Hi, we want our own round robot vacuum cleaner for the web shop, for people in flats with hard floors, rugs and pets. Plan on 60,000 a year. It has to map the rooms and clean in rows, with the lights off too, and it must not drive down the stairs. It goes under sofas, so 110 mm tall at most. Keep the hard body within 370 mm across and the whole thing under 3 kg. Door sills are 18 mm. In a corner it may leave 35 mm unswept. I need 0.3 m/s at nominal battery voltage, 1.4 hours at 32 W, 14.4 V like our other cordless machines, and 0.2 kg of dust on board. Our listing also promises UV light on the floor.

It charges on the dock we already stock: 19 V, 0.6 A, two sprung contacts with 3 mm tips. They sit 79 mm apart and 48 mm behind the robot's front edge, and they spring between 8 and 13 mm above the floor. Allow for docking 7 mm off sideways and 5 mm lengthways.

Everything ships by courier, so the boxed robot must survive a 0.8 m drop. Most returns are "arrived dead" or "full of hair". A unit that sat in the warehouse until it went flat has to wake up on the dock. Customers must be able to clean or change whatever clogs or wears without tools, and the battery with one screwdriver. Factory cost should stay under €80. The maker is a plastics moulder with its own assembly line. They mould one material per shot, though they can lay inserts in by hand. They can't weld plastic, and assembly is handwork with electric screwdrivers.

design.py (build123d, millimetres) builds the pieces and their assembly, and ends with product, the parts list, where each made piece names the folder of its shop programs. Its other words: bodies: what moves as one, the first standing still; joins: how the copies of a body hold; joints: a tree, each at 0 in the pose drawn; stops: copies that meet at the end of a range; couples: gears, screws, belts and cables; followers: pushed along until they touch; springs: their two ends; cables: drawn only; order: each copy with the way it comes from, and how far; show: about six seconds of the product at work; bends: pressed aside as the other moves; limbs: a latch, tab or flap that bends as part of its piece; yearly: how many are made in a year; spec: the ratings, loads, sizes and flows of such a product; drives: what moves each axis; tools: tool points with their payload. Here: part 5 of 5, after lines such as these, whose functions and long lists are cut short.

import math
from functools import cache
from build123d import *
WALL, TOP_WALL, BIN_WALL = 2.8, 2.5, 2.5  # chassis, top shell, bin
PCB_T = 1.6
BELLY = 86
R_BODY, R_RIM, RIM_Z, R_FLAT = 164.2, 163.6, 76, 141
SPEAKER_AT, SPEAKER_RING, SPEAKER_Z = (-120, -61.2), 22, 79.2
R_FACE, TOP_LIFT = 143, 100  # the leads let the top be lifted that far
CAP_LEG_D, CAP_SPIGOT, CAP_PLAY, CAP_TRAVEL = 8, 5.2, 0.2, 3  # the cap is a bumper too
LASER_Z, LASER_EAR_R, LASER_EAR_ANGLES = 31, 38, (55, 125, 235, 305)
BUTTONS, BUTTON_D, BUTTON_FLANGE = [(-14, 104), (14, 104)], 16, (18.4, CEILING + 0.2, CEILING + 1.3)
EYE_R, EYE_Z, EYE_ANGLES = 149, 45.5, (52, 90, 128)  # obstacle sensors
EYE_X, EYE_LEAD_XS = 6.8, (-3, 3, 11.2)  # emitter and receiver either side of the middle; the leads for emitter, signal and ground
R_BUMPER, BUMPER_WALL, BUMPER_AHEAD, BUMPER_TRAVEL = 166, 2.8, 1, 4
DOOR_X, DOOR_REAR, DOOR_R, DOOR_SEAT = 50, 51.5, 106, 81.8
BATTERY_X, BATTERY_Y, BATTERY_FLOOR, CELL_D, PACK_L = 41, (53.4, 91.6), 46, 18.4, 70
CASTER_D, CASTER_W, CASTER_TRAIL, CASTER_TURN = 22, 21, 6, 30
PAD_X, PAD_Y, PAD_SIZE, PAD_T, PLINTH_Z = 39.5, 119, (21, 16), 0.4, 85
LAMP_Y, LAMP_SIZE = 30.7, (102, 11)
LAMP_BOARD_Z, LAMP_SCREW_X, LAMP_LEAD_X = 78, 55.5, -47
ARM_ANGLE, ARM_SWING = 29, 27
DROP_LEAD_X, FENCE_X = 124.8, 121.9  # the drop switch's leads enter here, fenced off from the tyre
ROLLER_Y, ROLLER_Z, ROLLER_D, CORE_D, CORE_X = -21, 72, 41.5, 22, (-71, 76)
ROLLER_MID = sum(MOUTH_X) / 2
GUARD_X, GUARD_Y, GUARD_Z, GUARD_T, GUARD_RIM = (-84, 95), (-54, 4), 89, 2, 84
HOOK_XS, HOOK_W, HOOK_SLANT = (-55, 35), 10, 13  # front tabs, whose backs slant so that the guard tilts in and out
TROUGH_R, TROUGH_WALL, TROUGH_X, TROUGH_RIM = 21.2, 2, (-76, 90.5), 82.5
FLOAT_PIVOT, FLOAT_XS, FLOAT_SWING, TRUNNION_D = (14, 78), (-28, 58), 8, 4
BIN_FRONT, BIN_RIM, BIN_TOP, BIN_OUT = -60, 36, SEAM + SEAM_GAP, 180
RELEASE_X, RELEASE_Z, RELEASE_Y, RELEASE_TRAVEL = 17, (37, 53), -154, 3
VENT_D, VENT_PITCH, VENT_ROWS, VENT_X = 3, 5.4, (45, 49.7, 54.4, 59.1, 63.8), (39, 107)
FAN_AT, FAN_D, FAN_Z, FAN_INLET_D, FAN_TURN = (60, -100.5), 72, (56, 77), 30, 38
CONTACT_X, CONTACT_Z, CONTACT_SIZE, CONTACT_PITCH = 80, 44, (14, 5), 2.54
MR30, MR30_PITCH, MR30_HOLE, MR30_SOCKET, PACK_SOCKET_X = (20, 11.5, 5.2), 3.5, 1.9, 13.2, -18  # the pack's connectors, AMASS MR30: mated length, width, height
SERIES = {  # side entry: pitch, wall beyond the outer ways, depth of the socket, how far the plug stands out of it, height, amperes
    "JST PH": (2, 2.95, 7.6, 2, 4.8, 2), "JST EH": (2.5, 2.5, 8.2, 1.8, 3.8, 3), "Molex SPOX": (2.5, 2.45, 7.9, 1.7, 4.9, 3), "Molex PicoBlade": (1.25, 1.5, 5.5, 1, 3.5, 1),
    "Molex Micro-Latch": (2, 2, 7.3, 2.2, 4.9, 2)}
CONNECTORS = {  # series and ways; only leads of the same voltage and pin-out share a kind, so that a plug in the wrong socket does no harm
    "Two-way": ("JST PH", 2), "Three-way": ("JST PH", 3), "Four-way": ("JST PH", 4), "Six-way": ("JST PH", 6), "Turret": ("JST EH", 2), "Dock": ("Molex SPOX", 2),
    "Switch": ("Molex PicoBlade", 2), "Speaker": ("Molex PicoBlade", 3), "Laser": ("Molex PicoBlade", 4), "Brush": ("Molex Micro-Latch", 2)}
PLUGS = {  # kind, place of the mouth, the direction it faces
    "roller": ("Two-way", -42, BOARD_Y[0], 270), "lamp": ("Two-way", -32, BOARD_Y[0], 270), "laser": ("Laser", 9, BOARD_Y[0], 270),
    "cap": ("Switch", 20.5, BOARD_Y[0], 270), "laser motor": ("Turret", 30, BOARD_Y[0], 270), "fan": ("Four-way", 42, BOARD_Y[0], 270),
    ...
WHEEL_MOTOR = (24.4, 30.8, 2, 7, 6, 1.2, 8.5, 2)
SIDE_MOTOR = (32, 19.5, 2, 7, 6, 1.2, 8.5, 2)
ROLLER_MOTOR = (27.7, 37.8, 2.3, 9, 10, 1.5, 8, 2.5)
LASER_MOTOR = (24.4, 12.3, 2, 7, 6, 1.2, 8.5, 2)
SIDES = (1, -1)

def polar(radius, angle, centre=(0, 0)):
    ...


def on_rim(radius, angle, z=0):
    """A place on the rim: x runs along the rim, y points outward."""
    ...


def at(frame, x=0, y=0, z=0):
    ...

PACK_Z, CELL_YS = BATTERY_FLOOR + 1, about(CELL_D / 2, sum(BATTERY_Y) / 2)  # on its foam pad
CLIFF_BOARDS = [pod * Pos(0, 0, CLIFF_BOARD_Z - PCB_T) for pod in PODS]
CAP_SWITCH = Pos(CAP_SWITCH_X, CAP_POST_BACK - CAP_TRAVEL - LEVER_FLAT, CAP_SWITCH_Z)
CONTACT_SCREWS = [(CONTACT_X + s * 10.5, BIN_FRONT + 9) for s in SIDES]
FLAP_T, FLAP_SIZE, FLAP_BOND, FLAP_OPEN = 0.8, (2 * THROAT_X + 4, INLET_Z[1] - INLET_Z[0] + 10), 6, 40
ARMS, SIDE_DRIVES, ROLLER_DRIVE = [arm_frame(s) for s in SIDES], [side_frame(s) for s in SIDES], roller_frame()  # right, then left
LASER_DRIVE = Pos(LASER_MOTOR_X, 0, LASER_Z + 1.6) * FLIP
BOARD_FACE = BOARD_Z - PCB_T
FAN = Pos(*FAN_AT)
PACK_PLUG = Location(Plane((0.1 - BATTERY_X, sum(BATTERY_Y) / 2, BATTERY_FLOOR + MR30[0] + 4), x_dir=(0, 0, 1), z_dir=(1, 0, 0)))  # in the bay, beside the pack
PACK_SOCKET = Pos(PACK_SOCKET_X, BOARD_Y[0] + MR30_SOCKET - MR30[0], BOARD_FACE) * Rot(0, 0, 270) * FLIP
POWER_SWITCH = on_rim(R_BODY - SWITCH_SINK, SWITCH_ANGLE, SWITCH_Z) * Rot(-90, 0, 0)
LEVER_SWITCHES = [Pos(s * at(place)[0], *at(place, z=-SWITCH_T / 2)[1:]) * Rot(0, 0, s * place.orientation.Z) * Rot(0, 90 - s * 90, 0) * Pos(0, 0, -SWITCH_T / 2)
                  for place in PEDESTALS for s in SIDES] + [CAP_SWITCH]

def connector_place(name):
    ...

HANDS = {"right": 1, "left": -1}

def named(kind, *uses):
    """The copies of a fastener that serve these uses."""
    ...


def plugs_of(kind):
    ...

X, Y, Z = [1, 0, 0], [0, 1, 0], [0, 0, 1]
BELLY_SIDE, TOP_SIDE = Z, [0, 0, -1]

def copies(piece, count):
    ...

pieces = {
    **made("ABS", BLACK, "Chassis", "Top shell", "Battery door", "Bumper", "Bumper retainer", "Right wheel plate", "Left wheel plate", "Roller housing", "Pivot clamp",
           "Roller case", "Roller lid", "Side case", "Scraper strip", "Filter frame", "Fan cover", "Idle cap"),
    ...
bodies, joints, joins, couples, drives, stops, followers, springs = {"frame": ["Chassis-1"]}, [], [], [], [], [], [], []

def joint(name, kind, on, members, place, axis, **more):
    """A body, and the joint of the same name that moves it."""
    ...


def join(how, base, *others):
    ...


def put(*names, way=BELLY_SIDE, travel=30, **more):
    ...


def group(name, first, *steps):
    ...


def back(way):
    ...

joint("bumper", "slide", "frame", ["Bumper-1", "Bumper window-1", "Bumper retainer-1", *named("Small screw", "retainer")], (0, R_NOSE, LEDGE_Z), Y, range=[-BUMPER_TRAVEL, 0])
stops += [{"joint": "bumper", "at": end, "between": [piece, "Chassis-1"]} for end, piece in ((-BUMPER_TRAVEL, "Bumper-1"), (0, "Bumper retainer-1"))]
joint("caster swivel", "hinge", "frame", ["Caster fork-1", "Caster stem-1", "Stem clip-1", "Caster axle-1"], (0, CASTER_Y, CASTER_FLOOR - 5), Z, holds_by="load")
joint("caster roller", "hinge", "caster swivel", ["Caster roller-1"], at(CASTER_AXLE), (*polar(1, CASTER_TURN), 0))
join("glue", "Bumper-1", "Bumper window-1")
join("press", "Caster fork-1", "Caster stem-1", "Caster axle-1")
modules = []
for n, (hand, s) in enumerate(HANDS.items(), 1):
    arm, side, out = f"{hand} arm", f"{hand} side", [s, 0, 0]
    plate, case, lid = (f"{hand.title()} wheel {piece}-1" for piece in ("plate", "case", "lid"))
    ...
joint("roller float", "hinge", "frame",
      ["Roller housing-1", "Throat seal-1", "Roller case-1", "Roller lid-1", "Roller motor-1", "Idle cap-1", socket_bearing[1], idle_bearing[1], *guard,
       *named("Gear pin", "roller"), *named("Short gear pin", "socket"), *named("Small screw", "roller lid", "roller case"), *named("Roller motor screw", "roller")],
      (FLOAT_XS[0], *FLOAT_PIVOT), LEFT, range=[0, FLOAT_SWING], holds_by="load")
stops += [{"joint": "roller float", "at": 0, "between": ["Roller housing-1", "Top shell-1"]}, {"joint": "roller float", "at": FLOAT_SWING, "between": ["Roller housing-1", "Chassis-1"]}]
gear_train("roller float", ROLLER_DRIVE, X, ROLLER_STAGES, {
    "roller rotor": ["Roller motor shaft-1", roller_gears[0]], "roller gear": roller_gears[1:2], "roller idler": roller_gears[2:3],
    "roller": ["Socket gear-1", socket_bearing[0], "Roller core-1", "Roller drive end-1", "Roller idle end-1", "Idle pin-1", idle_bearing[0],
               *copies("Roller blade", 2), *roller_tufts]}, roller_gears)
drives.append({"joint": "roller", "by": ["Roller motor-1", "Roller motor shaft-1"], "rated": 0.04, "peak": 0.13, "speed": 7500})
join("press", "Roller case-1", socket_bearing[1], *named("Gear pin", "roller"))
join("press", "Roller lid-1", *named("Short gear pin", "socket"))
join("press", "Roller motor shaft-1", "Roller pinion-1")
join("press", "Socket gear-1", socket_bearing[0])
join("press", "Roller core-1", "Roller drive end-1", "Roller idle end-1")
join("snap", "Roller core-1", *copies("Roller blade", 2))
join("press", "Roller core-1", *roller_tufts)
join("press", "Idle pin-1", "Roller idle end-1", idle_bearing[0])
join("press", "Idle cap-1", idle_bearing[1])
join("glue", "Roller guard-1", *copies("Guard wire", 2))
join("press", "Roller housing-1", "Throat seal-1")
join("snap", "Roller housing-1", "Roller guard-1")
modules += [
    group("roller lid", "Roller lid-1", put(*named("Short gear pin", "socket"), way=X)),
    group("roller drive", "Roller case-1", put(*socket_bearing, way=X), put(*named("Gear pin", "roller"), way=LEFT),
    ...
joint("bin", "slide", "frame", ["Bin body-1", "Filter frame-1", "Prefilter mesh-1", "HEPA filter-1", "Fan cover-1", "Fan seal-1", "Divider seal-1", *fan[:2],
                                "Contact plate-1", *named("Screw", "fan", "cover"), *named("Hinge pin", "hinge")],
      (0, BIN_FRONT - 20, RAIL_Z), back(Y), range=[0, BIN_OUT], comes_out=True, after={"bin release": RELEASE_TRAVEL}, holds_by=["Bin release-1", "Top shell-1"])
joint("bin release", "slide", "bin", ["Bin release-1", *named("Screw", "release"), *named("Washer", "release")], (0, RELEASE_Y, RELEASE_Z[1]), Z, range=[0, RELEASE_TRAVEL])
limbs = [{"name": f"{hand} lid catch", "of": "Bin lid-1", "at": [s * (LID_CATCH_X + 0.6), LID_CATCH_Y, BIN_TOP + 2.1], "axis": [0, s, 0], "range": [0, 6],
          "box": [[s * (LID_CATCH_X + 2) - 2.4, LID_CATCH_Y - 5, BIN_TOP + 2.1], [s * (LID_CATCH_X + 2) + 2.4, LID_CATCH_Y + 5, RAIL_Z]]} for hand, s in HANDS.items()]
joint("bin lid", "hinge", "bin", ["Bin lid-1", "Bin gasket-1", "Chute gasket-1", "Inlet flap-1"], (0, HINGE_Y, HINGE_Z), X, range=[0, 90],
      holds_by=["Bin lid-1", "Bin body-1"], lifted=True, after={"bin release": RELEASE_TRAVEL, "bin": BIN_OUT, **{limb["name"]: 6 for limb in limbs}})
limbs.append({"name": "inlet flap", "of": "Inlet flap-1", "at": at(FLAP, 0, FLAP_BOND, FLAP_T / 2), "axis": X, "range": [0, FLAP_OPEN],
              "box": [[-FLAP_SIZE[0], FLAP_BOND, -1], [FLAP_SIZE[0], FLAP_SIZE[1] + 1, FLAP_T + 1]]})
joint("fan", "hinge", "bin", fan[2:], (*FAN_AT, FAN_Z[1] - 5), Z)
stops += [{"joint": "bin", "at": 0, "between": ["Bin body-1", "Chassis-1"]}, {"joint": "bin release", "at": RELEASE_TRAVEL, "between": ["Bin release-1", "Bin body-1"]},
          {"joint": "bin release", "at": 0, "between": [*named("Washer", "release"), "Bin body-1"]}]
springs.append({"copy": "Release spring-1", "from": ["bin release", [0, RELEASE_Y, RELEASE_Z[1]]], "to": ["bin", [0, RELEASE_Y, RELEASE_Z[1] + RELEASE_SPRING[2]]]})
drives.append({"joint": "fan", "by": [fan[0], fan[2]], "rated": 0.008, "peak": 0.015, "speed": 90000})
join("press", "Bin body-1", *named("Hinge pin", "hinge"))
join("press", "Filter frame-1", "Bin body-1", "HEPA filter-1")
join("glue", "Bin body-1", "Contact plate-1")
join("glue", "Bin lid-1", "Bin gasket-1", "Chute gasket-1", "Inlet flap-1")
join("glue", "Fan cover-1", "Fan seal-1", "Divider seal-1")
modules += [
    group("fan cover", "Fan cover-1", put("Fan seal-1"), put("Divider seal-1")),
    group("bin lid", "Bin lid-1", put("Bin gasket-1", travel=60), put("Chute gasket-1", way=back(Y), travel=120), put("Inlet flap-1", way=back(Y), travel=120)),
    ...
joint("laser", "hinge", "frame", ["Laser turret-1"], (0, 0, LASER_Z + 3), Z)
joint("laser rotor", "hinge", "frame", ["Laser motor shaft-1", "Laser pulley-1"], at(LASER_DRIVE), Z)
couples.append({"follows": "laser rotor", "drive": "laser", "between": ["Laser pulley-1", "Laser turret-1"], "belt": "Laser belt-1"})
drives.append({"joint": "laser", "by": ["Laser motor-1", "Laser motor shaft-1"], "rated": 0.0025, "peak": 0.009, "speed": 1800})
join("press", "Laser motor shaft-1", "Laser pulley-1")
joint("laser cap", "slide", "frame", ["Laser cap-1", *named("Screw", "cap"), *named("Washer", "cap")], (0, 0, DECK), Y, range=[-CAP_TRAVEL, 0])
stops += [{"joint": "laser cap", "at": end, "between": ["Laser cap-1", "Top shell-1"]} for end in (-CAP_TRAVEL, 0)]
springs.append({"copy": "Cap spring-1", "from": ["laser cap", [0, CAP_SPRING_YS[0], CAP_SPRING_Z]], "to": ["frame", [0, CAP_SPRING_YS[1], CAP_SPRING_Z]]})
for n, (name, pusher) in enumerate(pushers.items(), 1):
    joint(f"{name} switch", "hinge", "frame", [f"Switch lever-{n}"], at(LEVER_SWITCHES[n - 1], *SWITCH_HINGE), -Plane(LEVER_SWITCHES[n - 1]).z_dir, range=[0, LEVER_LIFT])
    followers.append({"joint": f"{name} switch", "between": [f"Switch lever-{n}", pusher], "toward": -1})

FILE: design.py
for n, (name, place) in enumerate(zip(("start button", "home button"), BUTTONS), 1):
    joint(name, "slide", "frame", [f"Key stem-{n}", f"Button-{n}"], (*place, BOARD_FACE - 3), Z, range=[0, 0.25], holds_by=[f"Key stem-{n}", f"Key switch-{n}"])
    join("press", f"Key stem-{n}", f"Button-{n}")
joint("power switch", "hinge", "frame", ["Power rocker-1"], at(POWER_SWITCH, z=0.75), Plane(POWER_SWITCH).y_dir, range=[0, 22], holds_by=["Power rocker-1", "Power switch-1"])
sockets = [c for kind in CONNECTORS for c in copies(f"{kind} connector", len(plugs_of(kind)))] + ["Battery socket-1"]
sensors = copies("Sensor board", 6)
join("solder", "Main board-1", *sockets, *copies("Key switch", 2))
join("glue", "Top shell-1", *sensors[3:])  # a dab of hot melt on each slot
join("stake", "Chassis-1", *copies("Charging pad", 2))
join("glue", "Chassis-1", "Speaker-1", "Battery pad-1", "Battery connector-1", *copies("Cliff lens", 6))
join("glue", "Top shell-1", "Faceplate-1")
modules += [
    group("caster roller", "Caster roller-1", put("Caster axle-1", way=(*polar(1, CASTER_TURN), 0))),
    group("caster", "Caster fork-1", put("Caster stem-1"), put("@caster roller")),
    group("main board", "Main board-1", put(*sockets, way=TOP_SIDE), *(put(f"Key switch-{n}", f"Key stem-{n}", way=TOP_SIDE) for n in (1, 2)), put(*copies("Button", 2), way=TOP_SIDE)),
    group("laser unit", ["Laser base-1", "Laser turret-1"], put("Laser motor-1", "Laser motor shaft-1"), put(*named("Motor screw", "laser"), way=TOP_SIDE),
          put("Laser pulley-1", way=TOP_SIDE), {"put": ["Laser belt-1"], "in_place": "wound"}),
    group("top", "Top shell-1", put("Faceplate-1", way=TOP_SIDE), put("Laser cap-1", way=TOP_SIDE), put("Cap spring-1"), put(*named("Washer", "cap")),
          put(*named("Screw", "cap")), put("Lever switch-5", "Switch lever-5"), put(*named("Switch screw", "cap")), put("@laser unit", travel=50),
          put(*named("Screw", "laser")), put(*sensors[3:]), put("Contact pins-1"), put(*named("Small screw", "contacts"))),
    group("bumper", "Bumper-1", put("Bumper window-1", way=Y))]

order = [
    *modules, {"put": ["Chassis-1"]}, put(*copies("Charging pad", 2)), put(*copies("Cliff lens", 6)), put(*sensors[:3], way=TOP_SIDE, travel=50),
    put(*named("Small screw", "cliffs"), way=TOP_SIDE, travel=50), put("Lamp window-1", way=TOP_SIDE, travel=70), put("Lamp board-1", way=TOP_SIDE, travel=70),
    put(*named("Small screw", "lamp"), way=TOP_SIDE, travel=70), put("Speaker-1", way=TOP_SIDE, travel=70),
    *(put(f"Lever switch-{n}", f"Switch lever-{n}", way=TOP_SIDE, travel=50) for n in range(1, 5)), put(*named("Switch screw", "switches"), way=TOP_SIDE, travel=50),
    put("Power switch-1", "Power rocker-1", way=TOP_SIDE),
    put("@caster", travel=50), put("Stem clip-1", way=back(Y), path=[[0, -8, 0], [0, 0, -40]]),
    put("@cleaning head", way=TOP_SIDE, travel=70), put(*copies("Pivot clamp", 2), way=TOP_SIDE, travel=60), put(*named("Screw", "clamps"), way=TOP_SIDE, travel=60),
    *(put(f"@{hand} side drive", way=TOP_SIDE, travel=70) for hand in HANDS), put(*named("Foot screw", "feet"), way=TOP_SIDE, travel=60),
    *(put(f"@{hand} wheel module", travel=70) for hand in HANDS), put(*named("Plate screw", *HANDS)),
    put(*copies("Wheel spring", 2), way=TOP_SIDE), put(*named("Washer", "posts"), way=TOP_SIDE), put(*named("Screw", "posts"), way=TOP_SIDE),
    put("Bumper leaf-1", way=TOP_SIDE, travel=40), put(*named("Screw", "leaf"), way=TOP_SIDE, travel=50),
    put("Battery connector-1", travel=50), put("@main board", way=TOP_SIDE), put(*named("Screw", "board"), way=TOP_SIDE),
    put("@bin", way=back(Y), travel=BIN_OUT),
    put("@top", way=TOP_SIDE, travel=TOP_LIFT), put(*named("Shell screw", "shell"), travel=50),  # the top's leads are plugged in while it is held that far off
    put("@bumper", way=Y, travel=200), put("Bumper retainer-1"), put(*named("Small screw", "retainer")),
    put("Battery pad-1", travel=50), put("Battery-1", travel=50),
    {"put": ["Battery door-1"], "turn": {"at": [0, DOOR_REAR, BELLY - 2], "axis": X, "angle": 12}, "path": [[0, 4, 0.8], [0, 0, 30]]}, put(*named("Screw", "door")),
    {"put": ["@roller"], "path": [[4.4, 0, 0], [0, 0, 50]]},
    {"put": ["@guard"], "turn": {"at": [0, ROLLER_Y + TROUGH_R + TROUGH_WALL + 0.25, TROUGH_RIM], "axis": X, "angle": -HOOK_SLANT}, "path": [[0, 0, 30]]},
    *(put(f"@{hand} side brush") for hand in HANDS)]


# Supply: the pack gives 14.4 V through 15 A connectors, 1.8 mm leads, an 8 A fuse and a transistor that the power switch turns on, so that switch cuts every drive.
#   All peaks together are 7.1 A. The controller reads the pack's voltage behind that transistor.
#   The dock gives 19 V, 0.6 A through the two pads to a charger chip, which runs on the dock alone: it wakes a flat pack and ends at 16.8 V +/- 1 %.
#   A converter makes 5 V, 2 A for amplifier and turret motor, and through a switch each for the laser and the infrared emitters;
#   a regulator makes 3.3 V, 0.8 A for controller, encoders and receivers, and a converter that the controller turns off 3.3 V, 2 A for the mapping computer.
# Wheel motors: a bridge each, limited to 1 A; two leads, and a four-core cable to the encoder. There are no brakes.
# Roller motor: a 5 A low-side switch with a shunt, held to 2 A. Brush motors (0.6 A stalled each): a switch, a shunt and a resettable fuse each.
# Turret motor (0.6 A stalled) and lamp (0.15 A): a switch each. Two leads each.
# Fan: its own driver, 1.3 A; two leads and a pair for speed and tacho to the sprung pins, and the same inside the bin.
#   A high-side switch and a 2 A fuse feed it; the switch is off at rest and when the tacho fails, so the pins in the empty bay are dead.
# Laser: four cores (5 V, serial line to the mapping computer). Cliff and obstacle sensors: three leads each (pulsed emitter, signal to an analogue input, ground).
# Wheel-drop, bumper and cap switches: two leads each, to inputs. Speaker: two leads from the amplifier.
THIN_D, LEAD_D, POWER_D, PACK_LEAD_D, LASER_CABLE_D = 0.8, 1, 1.4, 1.8, 2.2
RED, GREY, DARK = "red plastic", "grey plastic", "black plastic"
WHEEL_LEADS, FAN_LEADS = {RED: -2.5, DARK: -1.5, GREY: 1}, {GREY: 1, DARK: -0.5, RED: -1.5}  # pitches from the plug's middle; red is on pin 1, black on pin 2
cables = []


def end(place, way, *point):
    """A terminal at a point of a placed part, and the way in which its lead arrives."""
    return Vector(at(place, *point)), Vector(way)


def plug(name, pin=0):
    """Where a lead leaves its plug, that many pitches from the middle."""
    pitch, *_, high, _ = SERIES[CONNECTORS[PLUGS[name][0]][0]]
    return end(connector_place(name), Plane(connector_place(name)).x_dir, 0, pitch * pin, high / 2)


def cable(d, finish, start, route, terminal, side=1, body="frame", moving=0, shift=0):
    """From start along a route, mirrored for the left side, to a terminal; its last points move with the body."""
    points = [start[0], *(Vector(side * (x + shift), y + shift, z + shift) for x, y, z in route), terminal[0]]
    ways = [start[1], *((b - a).normalized() + (c - b).normalized() for a, b, c in zip(points, points[1:], points[2:])), terminal[1]]
    cables.append({"d": d, "finish": finish, "through": [[body if len(points) - k <= moving else "frame", [round(v, 2) for v in point], [round(v, 3) for v in way.normalized()]]
                                                         for k, (point, way) in enumerate(zip(points, ways))]})


def bundle(d, starts, route, terminals, side=1, finishes=None, **more):
    """Two or three leads side by side: red, grey for signals, black, unless their pins lie in another order."""
    for k, (finish, start, terminal) in enumerate(zip(finishes or ((RED, DARK) if len(starts) == 2 else (RED, GREY, DARK)), starts, terminals)):
        cable(d, finish, start, route, terminal, side, shift=0.6 * d * ((len(starts) - 1) / 2 - k), **more)


def plug_pins(name, *pitches):
    return [plug(name, pitch) for pitch in pitches]


def motor_tag(frame, motor, s, way):
    return end(frame, way, s * 0.33 * motor[0], 0, -motor[1] - 2.5)


def sensor_pads(board, way):
    return [end(board, way, x) for x in EYE_LEAD_XS]


def round_the_house(z):
    """Along the outside of a wheel's house, through the notches of its ribs."""
    return [(x, y, z) for x, y in ((120, 75), (132.5, 70.5), (143, 61), (146, 40), (147, 6), (147, -14), (151, -29), (149, -42))]


ROUTES = {
    "wheel": [(63, 63, 39), (67, 60, 43), (70, 57, 47)],
    "outer brush tag": [(65, 98, 34), (76, 90, 37)],
    "inner brush tag": [(58, 95, 35)],
    "drop": [(62, 80, 34), (95, 76, 33), *round_the_house(32.5), (139, -52, 31), (129, -53, 30), (DROP_LEAD_X, -47.5, 29.8), (DROP_LEAD_X, -42.5, 33),
             (DROP_LEAD_X, -42, 45), (DROP_LEAD_X + 0.5, -38, 55)],
    "bump": [(59, 121, 36), (66, 120, 42), (69, 119, 53), (72, 121, 62)],
    "cliff": [(67, 106, 35), (90, 96, 34), (118, 79, 34), (132.5, 70.8, 34.5), (143, 60, 37), (148, 47, 45), (150, 37, 54)],
    "right pad": [(33, 147, 40), (39, 147, 52), (46, 133, 69)],
    "left pad": [(27, 145, 39), (21, 144, 49), (-19, 135, 55), (-26, 131, 63), (-30, 126, 73)],
    "roller plus": [(-39, 41, 35), (-23, 18, 46), (-26, 10, 49)],
    "roller minus": [(-39, 39, 34), (-22, 31, 37), (-23, 23, 37)],
    "battery": [(-19, 34, 37), (-23, 30, 44), (-31, 31, 47), (-37, 39, 44), (-38, 48, 41)],
    "power": [(62, 90, 33), (95, 81, 31), *round_the_house(30.5), (137, -53, 34), (125, -55, 34), (121, -61, 33)],
    "speaker": [(62, 90, 33), (95, 81, 31), *round_the_house(30.5), (138, -54, 37), (120, -60, 52), (112, -61, 65)],
    "lamp": [(-33, 40, 37), (-40, 32, 51), (-44, 31, 61)],
    "front cliff": [(-28, 148, 41), (-24, 150, 52), (-17, 149, 58), (-9, 150, 60)],
    "fan in the bin": [(80, -67, 57), (78, -66, 74), (76, -69, 78), (72, -79, 80)],
    # The leads to the top shell hang in loops, clear of all that moves
    "laser": [(6, 41, 36), (-2, 37, 45), (-10, 32, 60), (-11, 20, 69), (1, 12, 70), (14, 17, 66), (21, 29, 58), (20, 41, 49), (13, 42, 40)],
    "cap": [(22, 41, 36), (26, 36, 50), (28, 32, 68), (29, 20, 73), (28, 10, 66), (26, 5, 48), (22, -10, 43), (13, -30, 42), (4, -42, 41), (-1, -49, 38)],
    "turret": [(31, 41, 37), (35, 37, 50), (37, 33, 68), (38, 20, 73), (39, 10, 67), (41, 14, 58), (44, 25, 56), (47, 24, 48), (48, 14, 47)],
    "fan": [(44, 39, 37), (51, 35, 50), (53, 30, 66), (55, 18, 69), (61, 12, 58), (67, 6, 44), (72, -8, 40), (77, -25, 42)],
    "front eye": [(8, 143, 38), (14, 141, 46), (27, 134, 54), (35, 121, 58), (33, 106, 57), (24, 105, 50), (23, 120, 45), (16, 132, 43), (6, 139, 44)],
    "right eye": [(42, 144, 38), (43, 141, 50)],
    "left eye": [(20, 143, 39), (34, 140, 51)],
    "eye": [(40, 130, 62), (40, 117, 62), (44, 106, 54), (51, 111, 47), (54, 123, 45), (64, 125, 44), (76, 113, 45)],
}
for n, (hand, s) in enumerate(HANDS.items()):
    finishes, pitches = zip(*list(WHEEL_LEADS.items())[::s])
    socket = [end(ARMS[n], (s, 0, 0), -7.85, 1.4 * pitch, -WHEEL_MOTOR[1] - 5) for pitch in pitches]
    bundle(POWER_D, plug_pins(f"{hand} wheel", *pitches), ROUTES["wheel"], socket, s, finishes, body=f"{hand} arm", moving=1)
    for k, finish, route in zip(SIDES, (RED, DARK), ("outer brush tag", "inner brush tag")):
        cable(LEAD_D, finish, plug(f"{hand} brush", -0.5 * k * s), ROUTES[route], motor_tag(SIDE_DRIVES[n], SIDE_MOTOR, k, (0, -1, 1)), s)
    for name, switch in (("drop", LEVER_SWITCHES[n]), ("bump", LEVER_SWITCHES[n + 2])):
        bundle(LEAD_D, plug_pins(f"{hand} {name}", -0.5 * s, 0.5 * s), ROUTES[name], [end(switch, Plane(switch).y_dir, x, -5, 2.9) for x in (0, -5.08)], s)
    bundle(THIN_D, plug_pins(f"{hand} cliff", -1, 0, 1), ROUTES["cliff"], sensor_pads(CLIFF_BOARDS[n + 1], Z), s)
    eye = on_rim(EYE_R - PCB_T / 2, EYE_ANGLES[2 * n], EYE_Z)
    bundle(THIN_D, plug_pins(f"{hand} eye", -1, 0, 1), ROUTES[f"{hand} eye"] + ROUTES["eye"], sensor_pads(eye, Plane(eye).y_dir), s)
    cable(POWER_D, (DARK, RED)[n], plug("pads", 0.5 * s), ROUTES[f"{hand} pad"], end(Pos(s * PAD_X, PAD_Y, PLINTH_Z), (0, -1, 1), PAD_SIZE[0] / 2 - 2, 0, -WALL - PAD_T))
for k, finish, name in zip(SIDES, (RED, DARK), ("plus", "minus")):
    cable(POWER_D, finish, plug("roller", -0.5 * k), ROUTES[f"roller {name}"], motor_tag(ROLLER_DRIVE, ROLLER_MOTOR, k, (-1, -1, 0)), body="roller float", moving=1)
bundle(LEAD_D, plug_pins("laser motor", -0.5, 0.5), ROUTES["turret"], [motor_tag(LASER_DRIVE, LASER_MOTOR, k, back(Y)) for k in SIDES])
bundle(LEAD_D, plug_pins("cap", 0.5, -0.5), ROUTES["cap"], [end(CAP_SWITCH, TOP_SIDE, x, -5, 2.9) for x in (0, -5.08)])
for finish, k in zip((RED, GREY, DARK), (-1, 0, 1)):
    inner, outer = (end(PACK_PLUG, Z, along, k * MR30_PITCH, MR30[2] / 2) for along in (-MR30[0], 0))
    (x, y, _), top = outer[0], PACK_Z + 2 * CELL_D - 3
    route = [*((a - 2 * k, b, c) for a, b, c in ROUTES["battery"]), (x - 2 * k, y - 14, 40.6), (x - k, y - 3.5, 42.4)]
    cable(PACK_LEAD_D, finish, end(PACK_SOCKET, back(Y), 0, k * MR30_PITCH, MR30[2] / 2), route, inner)
    y = sum(BATTERY_Y) / 2 - 2 * k  # the pack's own leads lie along its top, long enough to lift it out and unplug it
    bend = [(x + across, y, z) for across, z in (polar(6.2, angle, (6.2, top - 4.4)) for angle in (170, 145, 120, 95))]
    cable(PACK_LEAD_D, finish, outer, [*bend, *((along, y, top + 1.8) for along in (-29, -25, 19, 25))], end(Pos(PACK_L / 2, y, top + 0.4), (3, 0, -1)))
bundle(LEAD_D, plug_pins("power", -0.5, 0.5), ROUTES["power"], [end(POWER_SWITCH, Plane(POWER_SWITCH).z_dir, x, 0, -16.5) for x in (0, 5)])
bundle(LEAD_D, plug_pins("speaker", 1, -1), ROUTES["speaker"], [end(Pos(*SPEAKER_AT, SPEAKER_Z), Z, 9, y, -3.7) for y in (1.5, -1.5)], -1)
bundle(LEAD_D, plug_pins("lamp", -0.5, 0.5), ROUTES["lamp"], [end(Pos(LAMP_LEAD_X, LAMP_Y, LAMP_BOARD_Z - PCB_T), Z, 0, y) for y in (1.5, -1.5)])

bundle(THIN_D, plug_pins("front cliff", -1, 0, 1), ROUTES["front cliff"], sensor_pads(CLIFF_BOARDS[0], (2, 0, 1)))
bundle(THIN_D, plug_pins("front eye", -1, 0, 1), ROUTES["front eye"], sensor_pads(Pos(0, EYE_R - PCB_T / 2, EYE_Z), Y))
cable(LASER_CABLE_D, GREY, plug("laser"), ROUTES["laser"], end(Pos(9, 33, LASER_Z + 5), back(Y)))
contact_xs = [CONTACT_PITCH * pitch for pitch in FAN_LEADS.values()]
bundle(POWER_D, plug_pins("fan", *FAN_LEADS.values()), ROUTES["fan"], [end(Pos(CONTACT_X, CONTACT_SCREWS[0][1] + 4, CONTACT_Z), back(Y), x) for x in contact_xs], finishes=FAN_LEADS)
bundle(POWER_D, [end(Pos(CONTACT_X, BIN_FRONT - 4.5, CONTACT_Z), (0, -1, 2), x) for x in contact_xs], ROUTES["fan in the bin"],
       [end(FAN * Rot(0, 0, -FAN_TURN), back(Y), x, 14, FAN_Z[1] + 1.5) for x in (4, 2, 0)], finishes=FAN_LEADS, body="bin", moving=len(ROUTES["fan in the bin"]) + 2)

product = {
    "name": "Laser-navigated robot vacuum cleaner",
    "yearly": 60000,
    "pieces": pieces, "bodies": bodies, "joins": joins, "joints": joints, "stops": stops, "couples": couples, "followers": followers, "springs": springs, "limbs": limbs,
    "bends": [["Bumper leaf-1", "Bumper-1"], ["Throat seal-1", "Bin lid-1"], ["Throat seal-1", "Bin body-1"]],  # the bin's front folds the lip
    "drives": drives, "cables": cables, "order": order,
    "tools": [{"on": "Bin body-1", "at": [-35, -100, 65], "payload_kg": 0.2}],
    "show": [
        {"move": {"right arm": ARM_SWING, "left arm": ARM_SWING, "roller float": FLOAT_SWING, "laser": 360}, "seconds": 1},
        {"light": True, "move": {"inlet flap": FLAP_OPEN}, "seconds": 0.2},
        {"move": {"right wheel": 540, "left wheel": 540, "right brush": 720, "left brush": -720, "roller": 1800, "fan": 3600, "laser": 1800, "caster swivel": 150,
                  "caster roller": 1440}, "seconds": 2, "steady": True},
        {"move": {"bumper": -BUMPER_TRAVEL, "laser cap": -CAP_TRAVEL}, "seconds": 0.3},
        {"move": {"bumper": 0, "laser cap": 0, "right wheel": 300, "left wheel": 780, "right brush": 1080, "left brush": -1080, "roller": 2700, "fan": 5400, "laser": 2520,
                  "caster swivel": 240}, "seconds": 1, "steady": True},
        {"move": {"right arm": 0, "left arm": 0, "roller float": 0, "inlet flap": 0, "bin release": RELEASE_TRAVEL}, "seconds": 0.6},
        {"move": {"bin": 100}, "seconds": 1},
    ],
    "spec": {"grams": 2700,
             "volts": 14.4, "watts": 32, "run_hours": 1.4,
             "flows": [{"of": "air", "in": [ROLLER_MID, ROLLER_Y, GUARD_Z + 5], "out": [-35, -100, 60], "open": {"inlet flap": FLAP_OPEN}, "bore": 5},
                       {"of": "air", "in": [-35, -100, BIN_RIM - 3], "out": [*polar(R_BODY + 2, -65), VENT_ROWS[2]], "bore": 2}]},
}
